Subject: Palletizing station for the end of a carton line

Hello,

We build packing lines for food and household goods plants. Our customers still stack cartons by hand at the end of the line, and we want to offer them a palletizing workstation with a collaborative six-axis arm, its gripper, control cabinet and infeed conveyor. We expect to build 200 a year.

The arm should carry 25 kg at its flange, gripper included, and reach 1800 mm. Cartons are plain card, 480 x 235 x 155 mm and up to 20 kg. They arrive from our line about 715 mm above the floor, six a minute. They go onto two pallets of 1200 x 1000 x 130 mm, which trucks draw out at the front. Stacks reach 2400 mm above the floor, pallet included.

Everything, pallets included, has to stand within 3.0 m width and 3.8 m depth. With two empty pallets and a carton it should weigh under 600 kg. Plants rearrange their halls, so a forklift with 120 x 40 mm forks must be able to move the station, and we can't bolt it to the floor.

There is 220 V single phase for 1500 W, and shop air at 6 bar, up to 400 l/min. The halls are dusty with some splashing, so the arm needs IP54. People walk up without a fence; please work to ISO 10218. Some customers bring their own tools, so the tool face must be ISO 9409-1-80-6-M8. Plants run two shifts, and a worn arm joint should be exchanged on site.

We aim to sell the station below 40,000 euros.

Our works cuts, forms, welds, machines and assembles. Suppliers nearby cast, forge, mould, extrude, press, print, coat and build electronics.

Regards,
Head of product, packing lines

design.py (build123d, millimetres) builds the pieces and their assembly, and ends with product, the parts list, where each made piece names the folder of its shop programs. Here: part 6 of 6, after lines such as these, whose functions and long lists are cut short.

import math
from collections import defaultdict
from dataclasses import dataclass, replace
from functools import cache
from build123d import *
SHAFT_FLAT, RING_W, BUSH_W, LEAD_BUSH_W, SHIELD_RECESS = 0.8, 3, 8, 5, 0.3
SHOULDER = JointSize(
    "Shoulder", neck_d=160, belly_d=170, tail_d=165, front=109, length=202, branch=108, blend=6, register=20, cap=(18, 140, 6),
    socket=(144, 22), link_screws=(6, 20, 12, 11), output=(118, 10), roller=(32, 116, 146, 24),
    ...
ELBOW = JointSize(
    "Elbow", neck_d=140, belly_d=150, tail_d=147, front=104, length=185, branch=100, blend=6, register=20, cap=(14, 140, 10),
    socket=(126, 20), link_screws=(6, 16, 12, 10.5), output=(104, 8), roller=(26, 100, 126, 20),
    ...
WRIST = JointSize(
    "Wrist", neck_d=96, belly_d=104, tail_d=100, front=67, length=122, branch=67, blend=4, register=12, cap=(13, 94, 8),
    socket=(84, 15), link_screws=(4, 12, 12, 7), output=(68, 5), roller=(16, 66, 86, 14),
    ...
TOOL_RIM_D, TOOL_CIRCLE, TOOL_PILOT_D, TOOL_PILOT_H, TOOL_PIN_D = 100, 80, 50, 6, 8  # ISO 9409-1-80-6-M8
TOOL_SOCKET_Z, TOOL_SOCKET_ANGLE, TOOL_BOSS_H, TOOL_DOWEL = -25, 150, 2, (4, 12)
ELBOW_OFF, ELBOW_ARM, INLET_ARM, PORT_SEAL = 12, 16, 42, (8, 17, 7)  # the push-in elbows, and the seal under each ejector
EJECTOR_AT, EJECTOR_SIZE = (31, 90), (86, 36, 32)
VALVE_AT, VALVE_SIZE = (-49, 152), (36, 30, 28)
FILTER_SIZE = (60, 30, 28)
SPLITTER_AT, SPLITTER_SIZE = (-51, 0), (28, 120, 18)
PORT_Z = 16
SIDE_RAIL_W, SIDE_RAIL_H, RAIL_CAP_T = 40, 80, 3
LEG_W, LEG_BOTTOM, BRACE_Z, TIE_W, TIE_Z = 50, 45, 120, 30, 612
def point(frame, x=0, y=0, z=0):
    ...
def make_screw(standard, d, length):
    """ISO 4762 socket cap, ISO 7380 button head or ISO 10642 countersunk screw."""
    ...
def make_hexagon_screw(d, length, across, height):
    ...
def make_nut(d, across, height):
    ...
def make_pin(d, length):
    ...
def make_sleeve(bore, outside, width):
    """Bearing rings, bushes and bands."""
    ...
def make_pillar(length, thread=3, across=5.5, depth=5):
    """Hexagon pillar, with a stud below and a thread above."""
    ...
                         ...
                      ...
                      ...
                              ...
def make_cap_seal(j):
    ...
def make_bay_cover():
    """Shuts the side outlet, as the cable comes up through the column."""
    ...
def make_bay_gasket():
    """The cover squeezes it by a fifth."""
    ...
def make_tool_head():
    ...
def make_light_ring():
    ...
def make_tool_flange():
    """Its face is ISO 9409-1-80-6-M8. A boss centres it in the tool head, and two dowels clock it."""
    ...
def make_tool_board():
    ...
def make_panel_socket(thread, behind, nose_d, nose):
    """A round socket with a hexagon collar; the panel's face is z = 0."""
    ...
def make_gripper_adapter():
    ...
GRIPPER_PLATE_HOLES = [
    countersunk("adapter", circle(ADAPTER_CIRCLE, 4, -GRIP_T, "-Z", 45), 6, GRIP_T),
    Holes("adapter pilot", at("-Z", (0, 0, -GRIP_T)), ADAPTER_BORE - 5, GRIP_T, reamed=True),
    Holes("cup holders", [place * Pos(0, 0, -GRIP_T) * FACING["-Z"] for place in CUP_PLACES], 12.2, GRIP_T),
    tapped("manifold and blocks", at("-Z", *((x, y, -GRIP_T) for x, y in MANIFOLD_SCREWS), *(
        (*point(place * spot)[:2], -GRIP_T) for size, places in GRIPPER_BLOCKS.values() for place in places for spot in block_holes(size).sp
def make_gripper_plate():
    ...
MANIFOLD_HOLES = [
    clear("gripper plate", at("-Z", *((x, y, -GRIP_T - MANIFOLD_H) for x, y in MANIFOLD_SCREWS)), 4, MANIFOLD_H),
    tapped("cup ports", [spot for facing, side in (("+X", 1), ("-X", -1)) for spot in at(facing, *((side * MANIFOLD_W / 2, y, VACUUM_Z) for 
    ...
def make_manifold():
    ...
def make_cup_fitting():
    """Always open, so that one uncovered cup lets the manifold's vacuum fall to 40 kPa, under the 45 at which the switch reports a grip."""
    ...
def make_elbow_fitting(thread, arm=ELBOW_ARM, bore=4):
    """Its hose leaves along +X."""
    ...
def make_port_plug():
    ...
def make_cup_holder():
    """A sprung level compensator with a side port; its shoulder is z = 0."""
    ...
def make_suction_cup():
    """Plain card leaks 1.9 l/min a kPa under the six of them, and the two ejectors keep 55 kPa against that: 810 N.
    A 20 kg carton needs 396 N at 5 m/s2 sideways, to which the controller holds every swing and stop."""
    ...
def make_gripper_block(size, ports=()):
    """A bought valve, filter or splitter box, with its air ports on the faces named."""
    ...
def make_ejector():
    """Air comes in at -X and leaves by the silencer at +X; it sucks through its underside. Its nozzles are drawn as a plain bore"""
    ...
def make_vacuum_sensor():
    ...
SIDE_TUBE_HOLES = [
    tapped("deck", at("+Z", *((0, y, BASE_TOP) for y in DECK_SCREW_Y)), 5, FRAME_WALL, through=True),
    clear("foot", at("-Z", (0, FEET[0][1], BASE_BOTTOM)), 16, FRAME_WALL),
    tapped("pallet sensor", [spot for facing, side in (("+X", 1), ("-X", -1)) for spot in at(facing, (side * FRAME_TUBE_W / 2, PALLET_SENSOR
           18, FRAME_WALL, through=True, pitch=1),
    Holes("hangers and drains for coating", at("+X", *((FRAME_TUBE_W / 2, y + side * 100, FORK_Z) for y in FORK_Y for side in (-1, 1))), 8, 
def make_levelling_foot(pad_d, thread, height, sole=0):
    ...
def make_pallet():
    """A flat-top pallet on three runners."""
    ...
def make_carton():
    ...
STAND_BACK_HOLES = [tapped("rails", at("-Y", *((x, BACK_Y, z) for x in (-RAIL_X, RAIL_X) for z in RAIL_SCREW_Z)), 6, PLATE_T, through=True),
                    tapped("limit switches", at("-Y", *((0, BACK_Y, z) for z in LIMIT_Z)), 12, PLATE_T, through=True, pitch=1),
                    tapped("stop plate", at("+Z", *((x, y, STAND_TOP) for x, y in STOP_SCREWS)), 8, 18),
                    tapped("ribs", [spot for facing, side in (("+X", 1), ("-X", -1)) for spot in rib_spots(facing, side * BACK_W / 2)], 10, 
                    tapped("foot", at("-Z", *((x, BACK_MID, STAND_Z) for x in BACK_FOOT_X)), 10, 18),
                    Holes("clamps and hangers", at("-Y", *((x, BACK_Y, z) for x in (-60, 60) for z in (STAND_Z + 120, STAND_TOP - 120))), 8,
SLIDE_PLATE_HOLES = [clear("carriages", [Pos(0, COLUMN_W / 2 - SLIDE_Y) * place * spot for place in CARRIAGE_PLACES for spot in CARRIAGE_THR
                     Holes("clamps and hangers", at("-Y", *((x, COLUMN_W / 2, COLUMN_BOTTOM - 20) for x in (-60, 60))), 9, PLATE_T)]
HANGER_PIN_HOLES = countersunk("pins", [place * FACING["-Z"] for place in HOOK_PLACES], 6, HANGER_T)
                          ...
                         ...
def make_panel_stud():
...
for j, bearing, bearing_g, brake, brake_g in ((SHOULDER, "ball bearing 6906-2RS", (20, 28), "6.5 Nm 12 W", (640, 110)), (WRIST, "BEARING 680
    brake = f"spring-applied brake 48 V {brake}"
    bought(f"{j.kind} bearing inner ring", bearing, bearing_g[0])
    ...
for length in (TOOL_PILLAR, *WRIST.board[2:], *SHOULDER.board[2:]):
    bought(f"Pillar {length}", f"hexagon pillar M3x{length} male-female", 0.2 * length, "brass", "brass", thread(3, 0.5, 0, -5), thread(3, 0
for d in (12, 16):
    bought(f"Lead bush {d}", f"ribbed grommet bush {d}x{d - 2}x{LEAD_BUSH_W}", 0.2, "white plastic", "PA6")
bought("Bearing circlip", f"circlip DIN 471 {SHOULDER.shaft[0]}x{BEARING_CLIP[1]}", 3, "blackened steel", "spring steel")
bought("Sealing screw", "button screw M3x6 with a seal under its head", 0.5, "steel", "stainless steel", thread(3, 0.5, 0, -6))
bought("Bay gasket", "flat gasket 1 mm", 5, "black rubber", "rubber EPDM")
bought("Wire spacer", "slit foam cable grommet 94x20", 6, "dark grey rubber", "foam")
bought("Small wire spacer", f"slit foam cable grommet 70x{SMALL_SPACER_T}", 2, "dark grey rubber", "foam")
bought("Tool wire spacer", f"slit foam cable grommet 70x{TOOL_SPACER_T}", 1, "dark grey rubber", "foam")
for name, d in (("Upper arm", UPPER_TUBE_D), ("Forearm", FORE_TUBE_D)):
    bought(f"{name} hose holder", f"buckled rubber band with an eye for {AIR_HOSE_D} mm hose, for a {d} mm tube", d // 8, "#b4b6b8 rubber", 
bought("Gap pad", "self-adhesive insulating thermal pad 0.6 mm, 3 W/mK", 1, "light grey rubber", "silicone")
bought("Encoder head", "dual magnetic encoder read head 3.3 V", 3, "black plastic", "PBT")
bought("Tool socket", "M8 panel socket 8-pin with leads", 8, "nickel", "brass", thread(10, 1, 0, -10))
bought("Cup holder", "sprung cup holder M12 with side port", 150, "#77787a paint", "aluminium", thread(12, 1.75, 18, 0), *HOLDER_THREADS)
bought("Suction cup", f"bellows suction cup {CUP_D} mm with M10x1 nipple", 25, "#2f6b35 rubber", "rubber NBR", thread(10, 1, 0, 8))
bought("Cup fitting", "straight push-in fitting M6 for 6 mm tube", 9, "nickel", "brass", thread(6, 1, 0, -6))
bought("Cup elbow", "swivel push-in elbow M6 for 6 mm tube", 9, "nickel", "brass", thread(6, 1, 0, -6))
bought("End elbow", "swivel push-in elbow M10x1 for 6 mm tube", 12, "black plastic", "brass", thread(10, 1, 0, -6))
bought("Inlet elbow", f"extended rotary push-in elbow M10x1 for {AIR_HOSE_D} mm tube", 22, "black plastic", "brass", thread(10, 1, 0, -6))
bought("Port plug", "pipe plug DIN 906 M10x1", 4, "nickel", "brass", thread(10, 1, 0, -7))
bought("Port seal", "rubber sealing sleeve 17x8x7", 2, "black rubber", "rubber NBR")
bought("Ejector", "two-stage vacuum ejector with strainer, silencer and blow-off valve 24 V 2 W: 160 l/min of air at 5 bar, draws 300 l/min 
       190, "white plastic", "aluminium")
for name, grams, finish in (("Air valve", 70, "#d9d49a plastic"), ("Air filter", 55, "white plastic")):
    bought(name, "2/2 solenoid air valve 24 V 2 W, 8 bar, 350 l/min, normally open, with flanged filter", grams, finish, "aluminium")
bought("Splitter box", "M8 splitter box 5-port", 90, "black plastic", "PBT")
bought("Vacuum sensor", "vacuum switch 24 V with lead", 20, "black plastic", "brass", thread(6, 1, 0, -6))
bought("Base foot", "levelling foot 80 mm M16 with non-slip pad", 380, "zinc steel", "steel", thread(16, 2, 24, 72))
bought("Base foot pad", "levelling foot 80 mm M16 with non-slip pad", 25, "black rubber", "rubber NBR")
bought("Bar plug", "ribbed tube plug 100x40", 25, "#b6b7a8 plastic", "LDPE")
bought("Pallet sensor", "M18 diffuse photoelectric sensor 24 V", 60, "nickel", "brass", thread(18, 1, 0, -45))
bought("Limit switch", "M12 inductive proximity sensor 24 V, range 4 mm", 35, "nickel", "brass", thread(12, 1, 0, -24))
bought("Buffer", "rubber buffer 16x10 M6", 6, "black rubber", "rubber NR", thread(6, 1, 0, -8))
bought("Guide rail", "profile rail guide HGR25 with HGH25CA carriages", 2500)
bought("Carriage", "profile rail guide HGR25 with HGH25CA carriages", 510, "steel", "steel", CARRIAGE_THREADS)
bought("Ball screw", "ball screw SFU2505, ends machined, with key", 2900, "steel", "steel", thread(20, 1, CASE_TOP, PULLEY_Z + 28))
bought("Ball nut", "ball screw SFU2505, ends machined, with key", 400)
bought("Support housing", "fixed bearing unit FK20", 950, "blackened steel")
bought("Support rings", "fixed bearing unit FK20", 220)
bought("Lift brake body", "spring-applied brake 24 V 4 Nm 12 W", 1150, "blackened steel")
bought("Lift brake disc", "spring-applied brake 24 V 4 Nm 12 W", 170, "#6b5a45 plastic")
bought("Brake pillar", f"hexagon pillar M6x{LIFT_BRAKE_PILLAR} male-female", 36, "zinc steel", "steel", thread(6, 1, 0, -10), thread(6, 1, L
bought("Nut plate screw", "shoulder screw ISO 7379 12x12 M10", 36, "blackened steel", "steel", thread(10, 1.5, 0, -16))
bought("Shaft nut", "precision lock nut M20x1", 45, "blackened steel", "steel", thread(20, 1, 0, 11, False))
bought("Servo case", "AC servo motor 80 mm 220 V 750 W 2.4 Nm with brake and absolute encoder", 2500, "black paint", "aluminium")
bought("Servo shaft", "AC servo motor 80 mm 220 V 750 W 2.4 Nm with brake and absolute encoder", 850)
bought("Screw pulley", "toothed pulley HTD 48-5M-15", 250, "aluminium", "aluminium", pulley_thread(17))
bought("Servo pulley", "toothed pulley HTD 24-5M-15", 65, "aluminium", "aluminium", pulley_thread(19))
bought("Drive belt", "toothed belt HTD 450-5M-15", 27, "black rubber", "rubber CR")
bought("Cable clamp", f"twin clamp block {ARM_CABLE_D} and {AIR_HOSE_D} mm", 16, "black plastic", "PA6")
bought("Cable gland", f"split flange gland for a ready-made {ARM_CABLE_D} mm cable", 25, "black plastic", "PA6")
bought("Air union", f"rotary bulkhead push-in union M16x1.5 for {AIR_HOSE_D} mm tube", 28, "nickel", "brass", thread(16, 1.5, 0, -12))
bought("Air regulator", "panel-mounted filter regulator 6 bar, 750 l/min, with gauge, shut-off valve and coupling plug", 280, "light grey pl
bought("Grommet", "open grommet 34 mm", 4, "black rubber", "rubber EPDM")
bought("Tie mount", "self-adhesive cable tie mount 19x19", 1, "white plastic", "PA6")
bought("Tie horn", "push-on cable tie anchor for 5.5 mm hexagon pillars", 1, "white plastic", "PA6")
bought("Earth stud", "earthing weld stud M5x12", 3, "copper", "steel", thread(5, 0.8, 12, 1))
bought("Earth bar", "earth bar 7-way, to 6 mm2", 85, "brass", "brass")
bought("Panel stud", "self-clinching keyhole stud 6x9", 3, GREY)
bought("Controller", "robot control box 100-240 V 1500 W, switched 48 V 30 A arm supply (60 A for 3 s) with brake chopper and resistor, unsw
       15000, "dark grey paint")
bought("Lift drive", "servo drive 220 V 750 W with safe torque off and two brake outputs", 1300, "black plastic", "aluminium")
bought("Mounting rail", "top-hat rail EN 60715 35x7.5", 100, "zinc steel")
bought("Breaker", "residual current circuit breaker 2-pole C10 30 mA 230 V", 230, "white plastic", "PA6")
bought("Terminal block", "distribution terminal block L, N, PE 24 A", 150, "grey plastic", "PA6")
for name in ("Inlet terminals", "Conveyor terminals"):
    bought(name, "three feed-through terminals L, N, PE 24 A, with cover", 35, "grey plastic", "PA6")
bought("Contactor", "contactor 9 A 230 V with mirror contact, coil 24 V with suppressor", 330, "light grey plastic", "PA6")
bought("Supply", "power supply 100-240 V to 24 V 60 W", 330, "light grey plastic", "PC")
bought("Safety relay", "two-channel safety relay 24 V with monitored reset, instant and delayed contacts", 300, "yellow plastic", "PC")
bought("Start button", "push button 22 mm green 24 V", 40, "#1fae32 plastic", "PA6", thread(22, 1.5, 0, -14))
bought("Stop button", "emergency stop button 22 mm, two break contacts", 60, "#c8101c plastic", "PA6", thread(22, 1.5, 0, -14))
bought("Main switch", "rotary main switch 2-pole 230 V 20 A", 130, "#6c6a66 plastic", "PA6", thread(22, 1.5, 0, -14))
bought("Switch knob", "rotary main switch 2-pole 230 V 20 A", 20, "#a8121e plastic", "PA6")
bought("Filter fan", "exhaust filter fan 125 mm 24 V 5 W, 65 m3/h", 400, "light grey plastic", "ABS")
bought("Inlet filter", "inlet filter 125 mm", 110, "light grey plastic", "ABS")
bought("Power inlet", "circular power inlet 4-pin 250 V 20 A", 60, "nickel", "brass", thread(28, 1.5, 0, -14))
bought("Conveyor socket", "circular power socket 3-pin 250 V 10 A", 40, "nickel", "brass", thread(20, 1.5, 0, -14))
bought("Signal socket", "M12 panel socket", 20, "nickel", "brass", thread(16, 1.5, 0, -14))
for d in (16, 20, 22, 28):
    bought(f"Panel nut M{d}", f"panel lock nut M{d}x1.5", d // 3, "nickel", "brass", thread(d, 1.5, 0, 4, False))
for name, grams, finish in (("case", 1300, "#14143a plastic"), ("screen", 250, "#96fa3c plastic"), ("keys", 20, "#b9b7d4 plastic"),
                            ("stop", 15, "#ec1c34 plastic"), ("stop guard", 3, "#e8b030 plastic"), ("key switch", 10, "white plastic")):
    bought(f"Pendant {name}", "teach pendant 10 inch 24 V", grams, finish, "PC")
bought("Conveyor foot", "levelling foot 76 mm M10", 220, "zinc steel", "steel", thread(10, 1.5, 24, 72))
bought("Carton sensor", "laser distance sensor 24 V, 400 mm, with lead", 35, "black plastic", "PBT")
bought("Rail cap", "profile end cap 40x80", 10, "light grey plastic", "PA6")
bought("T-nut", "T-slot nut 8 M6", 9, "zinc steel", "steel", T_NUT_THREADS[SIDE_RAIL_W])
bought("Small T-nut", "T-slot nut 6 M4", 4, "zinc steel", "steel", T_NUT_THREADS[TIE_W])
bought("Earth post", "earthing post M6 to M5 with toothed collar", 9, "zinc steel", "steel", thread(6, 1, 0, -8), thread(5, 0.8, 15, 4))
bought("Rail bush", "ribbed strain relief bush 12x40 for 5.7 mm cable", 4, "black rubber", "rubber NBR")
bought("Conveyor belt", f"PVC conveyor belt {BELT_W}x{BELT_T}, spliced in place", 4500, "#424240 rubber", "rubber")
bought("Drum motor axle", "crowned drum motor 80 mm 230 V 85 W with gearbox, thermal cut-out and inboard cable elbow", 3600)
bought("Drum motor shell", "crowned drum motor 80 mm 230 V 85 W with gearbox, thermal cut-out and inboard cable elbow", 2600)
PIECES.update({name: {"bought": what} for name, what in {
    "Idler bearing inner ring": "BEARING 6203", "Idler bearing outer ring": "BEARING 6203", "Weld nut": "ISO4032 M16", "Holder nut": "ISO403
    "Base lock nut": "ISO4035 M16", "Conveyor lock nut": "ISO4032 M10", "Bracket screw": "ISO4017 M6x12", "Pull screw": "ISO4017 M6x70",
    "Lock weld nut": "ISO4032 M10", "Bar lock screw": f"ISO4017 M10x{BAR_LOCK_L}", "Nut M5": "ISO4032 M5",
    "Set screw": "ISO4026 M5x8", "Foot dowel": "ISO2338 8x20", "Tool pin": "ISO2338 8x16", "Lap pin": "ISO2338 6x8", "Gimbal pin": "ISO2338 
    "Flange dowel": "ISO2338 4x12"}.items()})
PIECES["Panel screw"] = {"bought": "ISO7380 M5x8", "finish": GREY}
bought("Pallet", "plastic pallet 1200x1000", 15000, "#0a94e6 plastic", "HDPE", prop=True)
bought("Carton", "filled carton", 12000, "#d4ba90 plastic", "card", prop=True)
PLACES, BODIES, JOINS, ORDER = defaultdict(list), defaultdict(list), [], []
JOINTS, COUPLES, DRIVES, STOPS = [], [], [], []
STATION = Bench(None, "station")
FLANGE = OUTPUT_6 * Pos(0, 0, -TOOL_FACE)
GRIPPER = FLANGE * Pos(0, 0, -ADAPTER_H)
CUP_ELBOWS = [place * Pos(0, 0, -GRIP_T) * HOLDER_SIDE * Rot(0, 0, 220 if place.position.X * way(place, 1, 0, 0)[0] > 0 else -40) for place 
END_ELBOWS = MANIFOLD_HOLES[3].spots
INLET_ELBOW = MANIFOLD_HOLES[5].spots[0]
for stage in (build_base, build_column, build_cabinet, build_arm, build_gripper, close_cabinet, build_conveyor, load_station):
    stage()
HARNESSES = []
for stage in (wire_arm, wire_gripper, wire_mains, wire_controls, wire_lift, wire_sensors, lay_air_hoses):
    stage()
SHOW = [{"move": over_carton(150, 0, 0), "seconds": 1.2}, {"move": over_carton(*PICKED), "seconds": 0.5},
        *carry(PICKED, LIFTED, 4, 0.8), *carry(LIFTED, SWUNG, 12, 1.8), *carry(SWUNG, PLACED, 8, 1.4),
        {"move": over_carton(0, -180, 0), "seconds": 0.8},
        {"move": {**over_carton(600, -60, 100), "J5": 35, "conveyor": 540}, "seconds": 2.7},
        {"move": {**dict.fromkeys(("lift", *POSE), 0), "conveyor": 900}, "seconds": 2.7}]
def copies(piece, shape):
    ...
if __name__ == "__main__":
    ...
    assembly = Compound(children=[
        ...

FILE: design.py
        *copies("Small output encoder ring", make_sleeve(WRIST.tube[1], WRIST.ring_d, RING_W)),  # Small output encoder ring
        *copies("Pillar 17", make_pillar(17)),  # Pillar 17
        *copies("Small drive board", make_small_drive_board()),  # Small drive board
        *copies("Tool flange", make_tool_flange()),  # Tool flange
        *copies("Pillar 6", make_pillar(6)),  # Pillar 6
        *copies("Tool board", make_tool_board()),  # Tool board
        *copies("Tool head", make_tool_head()),  # Tool head
        *copies("Flange dowel", make_pin(*TOOL_DOWEL)),  # Flange dowel
        *copies("Tool socket", make_panel_socket(10, 10, 8, 9)),  # Tool socket
        *copies("Light ring", make_light_ring()),  # Light ring
        *copies("Shoulder cap seal", make_cap_seal(SHOULDER)),  # Shoulder cap seal
        *copies("Shoulder cap", make_shoulder_cap()),  # Shoulder cap
        *copies("Elbow cap seal", make_cap_seal(ELBOW)),  # Elbow cap seal
        *copies("Elbow cap", make_elbow_cap()),  # Elbow cap
        *copies("Wrist cap seal", make_cap_seal(WRIST)),  # Wrist cap seal
        *copies("Wrist cap", make_wrist_cap()),  # Wrist cap
        *copies("Bay gasket", make_bay_gasket()),  # Bay gasket
        *copies("Bay cover", make_bay_cover()),  # Bay cover
        *copies("Tool pin", make_pin(TOOL_PIN_D, 16)),  # Tool pin
        *copies("Gripper adapter", make_gripper_adapter()),  # Gripper adapter
        *copies("Gripper plate", make_gripper_plate()),  # Gripper plate
        *copies("Cup holder", make_cup_holder()),  # Cup holder
        *copies("Holder nut", make_nut(12, 18, 6)),  # Holder nut
        *copies("Ejector", make_ejector()),  # Ejector
        *copies("Port seal", make_sleeve(*PORT_SEAL)),  # Port seal
        *copies("Port plug", make_port_plug()),  # Port plug
        *copies("Inlet elbow", make_elbow_fitting(10, INLET_ARM, 6)),  # Inlet elbow
        *copies("Air valve", make_gripper_block(VALVE_SIZE, ["+X", "+Y", "-Y"])),  # Air valve
        *copies("Air filter", make_gripper_block(FILTER_SIZE, ["-X", "+X"])),  # Air filter
        *copies("Splitter box", make_gripper_block(SPLITTER_SIZE)),  # Splitter box
        *copies("Manifold", make_manifold()),  # Manifold
        *copies("Cup fitting", make_cup_fitting()),  # Cup fitting
        *copies("Vacuum sensor", make_vacuum_sensor()),  # Vacuum sensor
        *copies("End elbow", make_elbow_fitting(10)),  # End elbow
        *copies("Cup elbow", make_elbow_fitting(6)),  # Cup elbow
        *copies("Suction cup", make_suction_cup()),  # Suction cup
        *copies("Switch panel", make_switch_panel()),  # Switch panel
        *copies("Main switch", make_main_switch()),  # Main switch
        *copies("Switch knob", make_switch_knob()),  # Switch knob
        *copies("Service panel", make_service_panel()),  # Service panel
        *copies("Panel stud", make_panel_stud()),  # Panel stud
        *copies("Pendant case", make_pendant_case()),  # Pendant case
        *copies("Pendant screen", make_pendant_screen()),  # Pendant screen
        *copies("Pendant keys", make_pendant_keys()),  # Pendant keys
        *copies("Pendant stop guard", make_sleeve(22.4, 42, 4)),  # Pendant stop guard
        *copies("Pendant stop", make_pendant_knob(32, 22)),  # Pendant stop
        *copies("Pendant key switch", make_pendant_knob(17, 9)),  # Pendant key switch
        *copies("Side rail", make_side_rail()),  # Side rail
        *copies("Leg", make_leg()),  # Leg
        *copies("Conveyor foot", make_levelling_foot(76, 10, 72)),  # Conveyor foot
        *copies("Conveyor lock nut", make_nut(10, 16, 8.4)),  # Conveyor lock nut
        *copies("T-nut", make_t_nut(SIDE_RAIL_W)),  # T-nut
        *copies("Small T-nut", make_t_nut(TIE_W)),  # Small T-nut
        *copies("Rail bush", make_sleeve(5.7, 12.3, SIDE_RAIL_W)),  # Rail bush
        *copies("Earth post", make_earth_post()),  # Earth post
        *copies("Rail cap", make_rail_cap()),  # Rail cap
        *copies("End plate", make_end_plate()),  # End plate
        *copies("Brace", make_brace()),  # Brace
        *copies("Tie bar", make_tie_bar()),  # Tie bar
        *copies("Slider bed", make_slider_bed()),  # Slider bed
        *copies("Drum motor axle", make_drum_motor_axle()),  # Drum motor axle
        *copies("Drum motor shell", make_drum_motor_shell()),  # Drum motor shell
        *copies("Idler shell", make_idler_shell()),  # Idler shell
        *copies("Idler hub", make_idler_hub()),  # Idler hub
        *copies("Idler axle", make_idler_axle()),  # Idler axle
        *copies("Idler bearing outer ring", make_sleeve(*IDLER_BEARING[2:])),  # Idler bearing outer ring
        *copies("Idler bearing inner ring", make_sleeve(*IDLER_BEARING[:2], IDLER_BEARING[4])),  # Idler bearing inner ring
        *copies("Drum bracket", make_drum_bracket()),  # Drum bracket
        *copies("Tail bracket", make_tail_bracket()),  # Tail bracket
        *copies("Pull screw", make_hexagon_screw(6, 70, 10, 4)),  # Pull screw
        *copies("Nip guard", make_nip_guard()),  # Nip guard
        *copies("Tail guard", make_tail_guard()),  # Tail guard
        *copies("Bracket screw", make_hexagon_screw(6, 12, 10, 4)),  # Bracket screw
        *copies("Conveyor belt", make_conveyor_belt()),  # Conveyor belt
        *copies("Carton sensor", make_carton_sensor()),  # Carton sensor
        *copies("Pallet", make_pallet()),  # Pallet
        *copies("Carton", make_carton()),  # Carton
        *copies("Countersunk screw M4x12", make_screw("ISO10642", 4, 12)),  # Countersunk screw M4x12
        *copies("Countersunk screw M5x16", make_screw("ISO10642", 5, 16)),  # Countersunk screw M5x16
        *copies("Countersunk screw M6x16", make_screw("ISO10642", 6, 16)),  # Countersunk screw M6x16
        *copies("Countersunk screw M6x20", make_screw("ISO10642", 6, 20)),  # Countersunk screw M6x20
        *copies("Countersunk screw M6x30", make_screw("ISO10642", 6, 30)),  # Countersunk screw M6x30
        *copies("Countersunk screw M8x25", make_screw("ISO10642", 8, 25)),  # Countersunk screw M8x25
        *copies("Cap screw M2.5x12", make_screw("ISO4762", 2.5, 12)),  # Cap screw M2.5x12
        *copies("Cap screw M3x5", make_screw("ISO4762", 3, 5)),  # Cap screw M3x5
        *copies("Cap screw M3x12", make_screw("ISO4762", 3, 12)),  # Cap screw M3x12
        *copies("Cap screw M3x16", make_screw("ISO4762", 3, 16)),  # Cap screw M3x16
        *copies("Cap screw M3x25", make_screw("ISO4762", 3, 25)),  # Cap screw M3x25
        *copies("Cap screw M4x12", make_screw("ISO4762", 4, 12)),  # Cap screw M4x12
        *copies("Cap screw M4x16", make_screw("ISO4762", 4, 16)),  # Cap screw M4x16
        *copies("Cap screw M4x20", make_screw("ISO4762", 4, 20)),  # Cap screw M4x20
        *copies("Cap screw M4x40", make_screw("ISO4762", 4, 40)),  # Cap screw M4x40
        *copies("Cap screw M5x16", make_screw("ISO4762", 5, 16)),  # Cap screw M5x16
        *copies("Cap screw M5x25", make_screw("ISO4762", 5, 25)),  # Cap screw M5x25
        *copies("Cap screw M5x30", make_screw("ISO4762", 5, 30)),  # Cap screw M5x30
        *copies("Cap screw M5x35", make_screw("ISO4762", 5, 35)),  # Cap screw M5x35
        *copies("Cap screw M6x20", make_screw("ISO4762", 6, 20)),  # Cap screw M6x20
        *copies("Cap screw M6x25", make_screw("ISO4762", 6, 25)),  # Cap screw M6x25
        *copies("Cap screw M6x30", make_screw("ISO4762", 6, 30)),  # Cap screw M6x30
        *copies("Cap screw M6x40", make_screw("ISO4762", 6, 40)),  # Cap screw M6x40
        *copies("Cap screw M6x50", make_screw("ISO4762", 6, 50)),  # Cap screw M6x50
        *copies("Cap screw M8x10", make_screw("ISO4762", 8, 10)),  # Cap screw M8x10
        *copies("Cap screw M8x12", make_screw("ISO4762", 8, 12)),  # Cap screw M8x12
        *copies("Cap screw M8x20", make_screw("ISO4762", 8, 20)),  # Cap screw M8x20
        *copies("Cap screw M8x25", make_screw("ISO4762", 8, 25)),  # Cap screw M8x25
        *copies("Cap screw M10x25", make_screw("ISO4762", 10, 25)),  # Cap screw M10x25
        *copies("Cap screw M10x40", make_screw("ISO4762", 10, 40)),  # Cap screw M10x40
        *copies("Cap screw M10x45", make_screw("ISO4762", 10, 45)),  # Cap screw M10x45
        *copies("Cap screw M10x50", make_screw("ISO4762", 10, 50)),  # Cap screw M10x50
        *copies("Cap screw M12x35", make_screw("ISO4762", 12, 35)),  # Cap screw M12x35
        *copies("Cap screw M12x40", make_screw("ISO4762", 12, 40)),  # Cap screw M12x40
        *copies("Button screw M4x10", make_screw("ISO7380", 4, 10)),  # Button screw M4x10
        *copies("Button screw M5x10", make_screw("ISO7380", 5, 10)),  # Button screw M5x10
        *copies("Button screw M5x12", make_screw("ISO7380", 5, 12)),  # Button screw M5x12
        *copies("Button screw M6x8", make_screw("ISO7380", 6, 8)),  # Button screw M6x8
        *copies("Button screw M6x12", make_screw("ISO7380", 6, 12)),  # Button screw M6x12
        *copies("Button screw M8x20", make_screw("ISO7380", 8, 20)),  # Button screw M8x20
        *copies("Sealing screw", make_screw("ISO7380", 3, 6)),  # Sealing screw
        *copies("Panel screw", make_screw("ISO7380", 5, 8)),  # Panel screw
    ])

    product = {
        "name": "Cobot palletizing workstation",
        "yearly": 200,
        "pieces": PIECES,
        "bodies": BODIES,
        "joins": JOINS,
        "joints": JOINTS,
        "stops": STOPS,
        "couples": COUPLES,
        "drives": DRIVES,
        # The rated 25 kg are a 20 kg carton and the gripper; at full stretch they ask 745 N m of J2 (rated 815) and 335 of J3 (rated 395).
        "tools": [{"on": "Tool flange-1", "at": point(FLANGE), "payload_kg": 25}],
        "harnesses": HARNESSES,
        "order": ORDER,
        "show": SHOW,
        # The first flow is the vacuum, from one cup's port to one ejector's; the second is the compressed air through the manifold.
        "spec": {"grams": 570000, "volts": 220, "watts": 1500,
                 "flows": [{"of": "air", "bar": 0.6, "in": point(GRIPPER * MANIFOLD_HOLES[1].spots[0], 0, 0, 12), "out": point(GRIPPER, EJECTOR_AT[0] + 40, -EJECTOR_AT[1], PORT_Z), "bore": 3},
                           {"of": "air", "bar": 6, "in": point(GRIPPER * INLET_ELBOW, INLET_ARM - 3, 0, ELBOW_OFF),
                            "out": point(GRIPPER * END_ELBOWS[0], ELBOW_ARM - 3, 0, ELBOW_OFF), "bore": 3}]},
    }
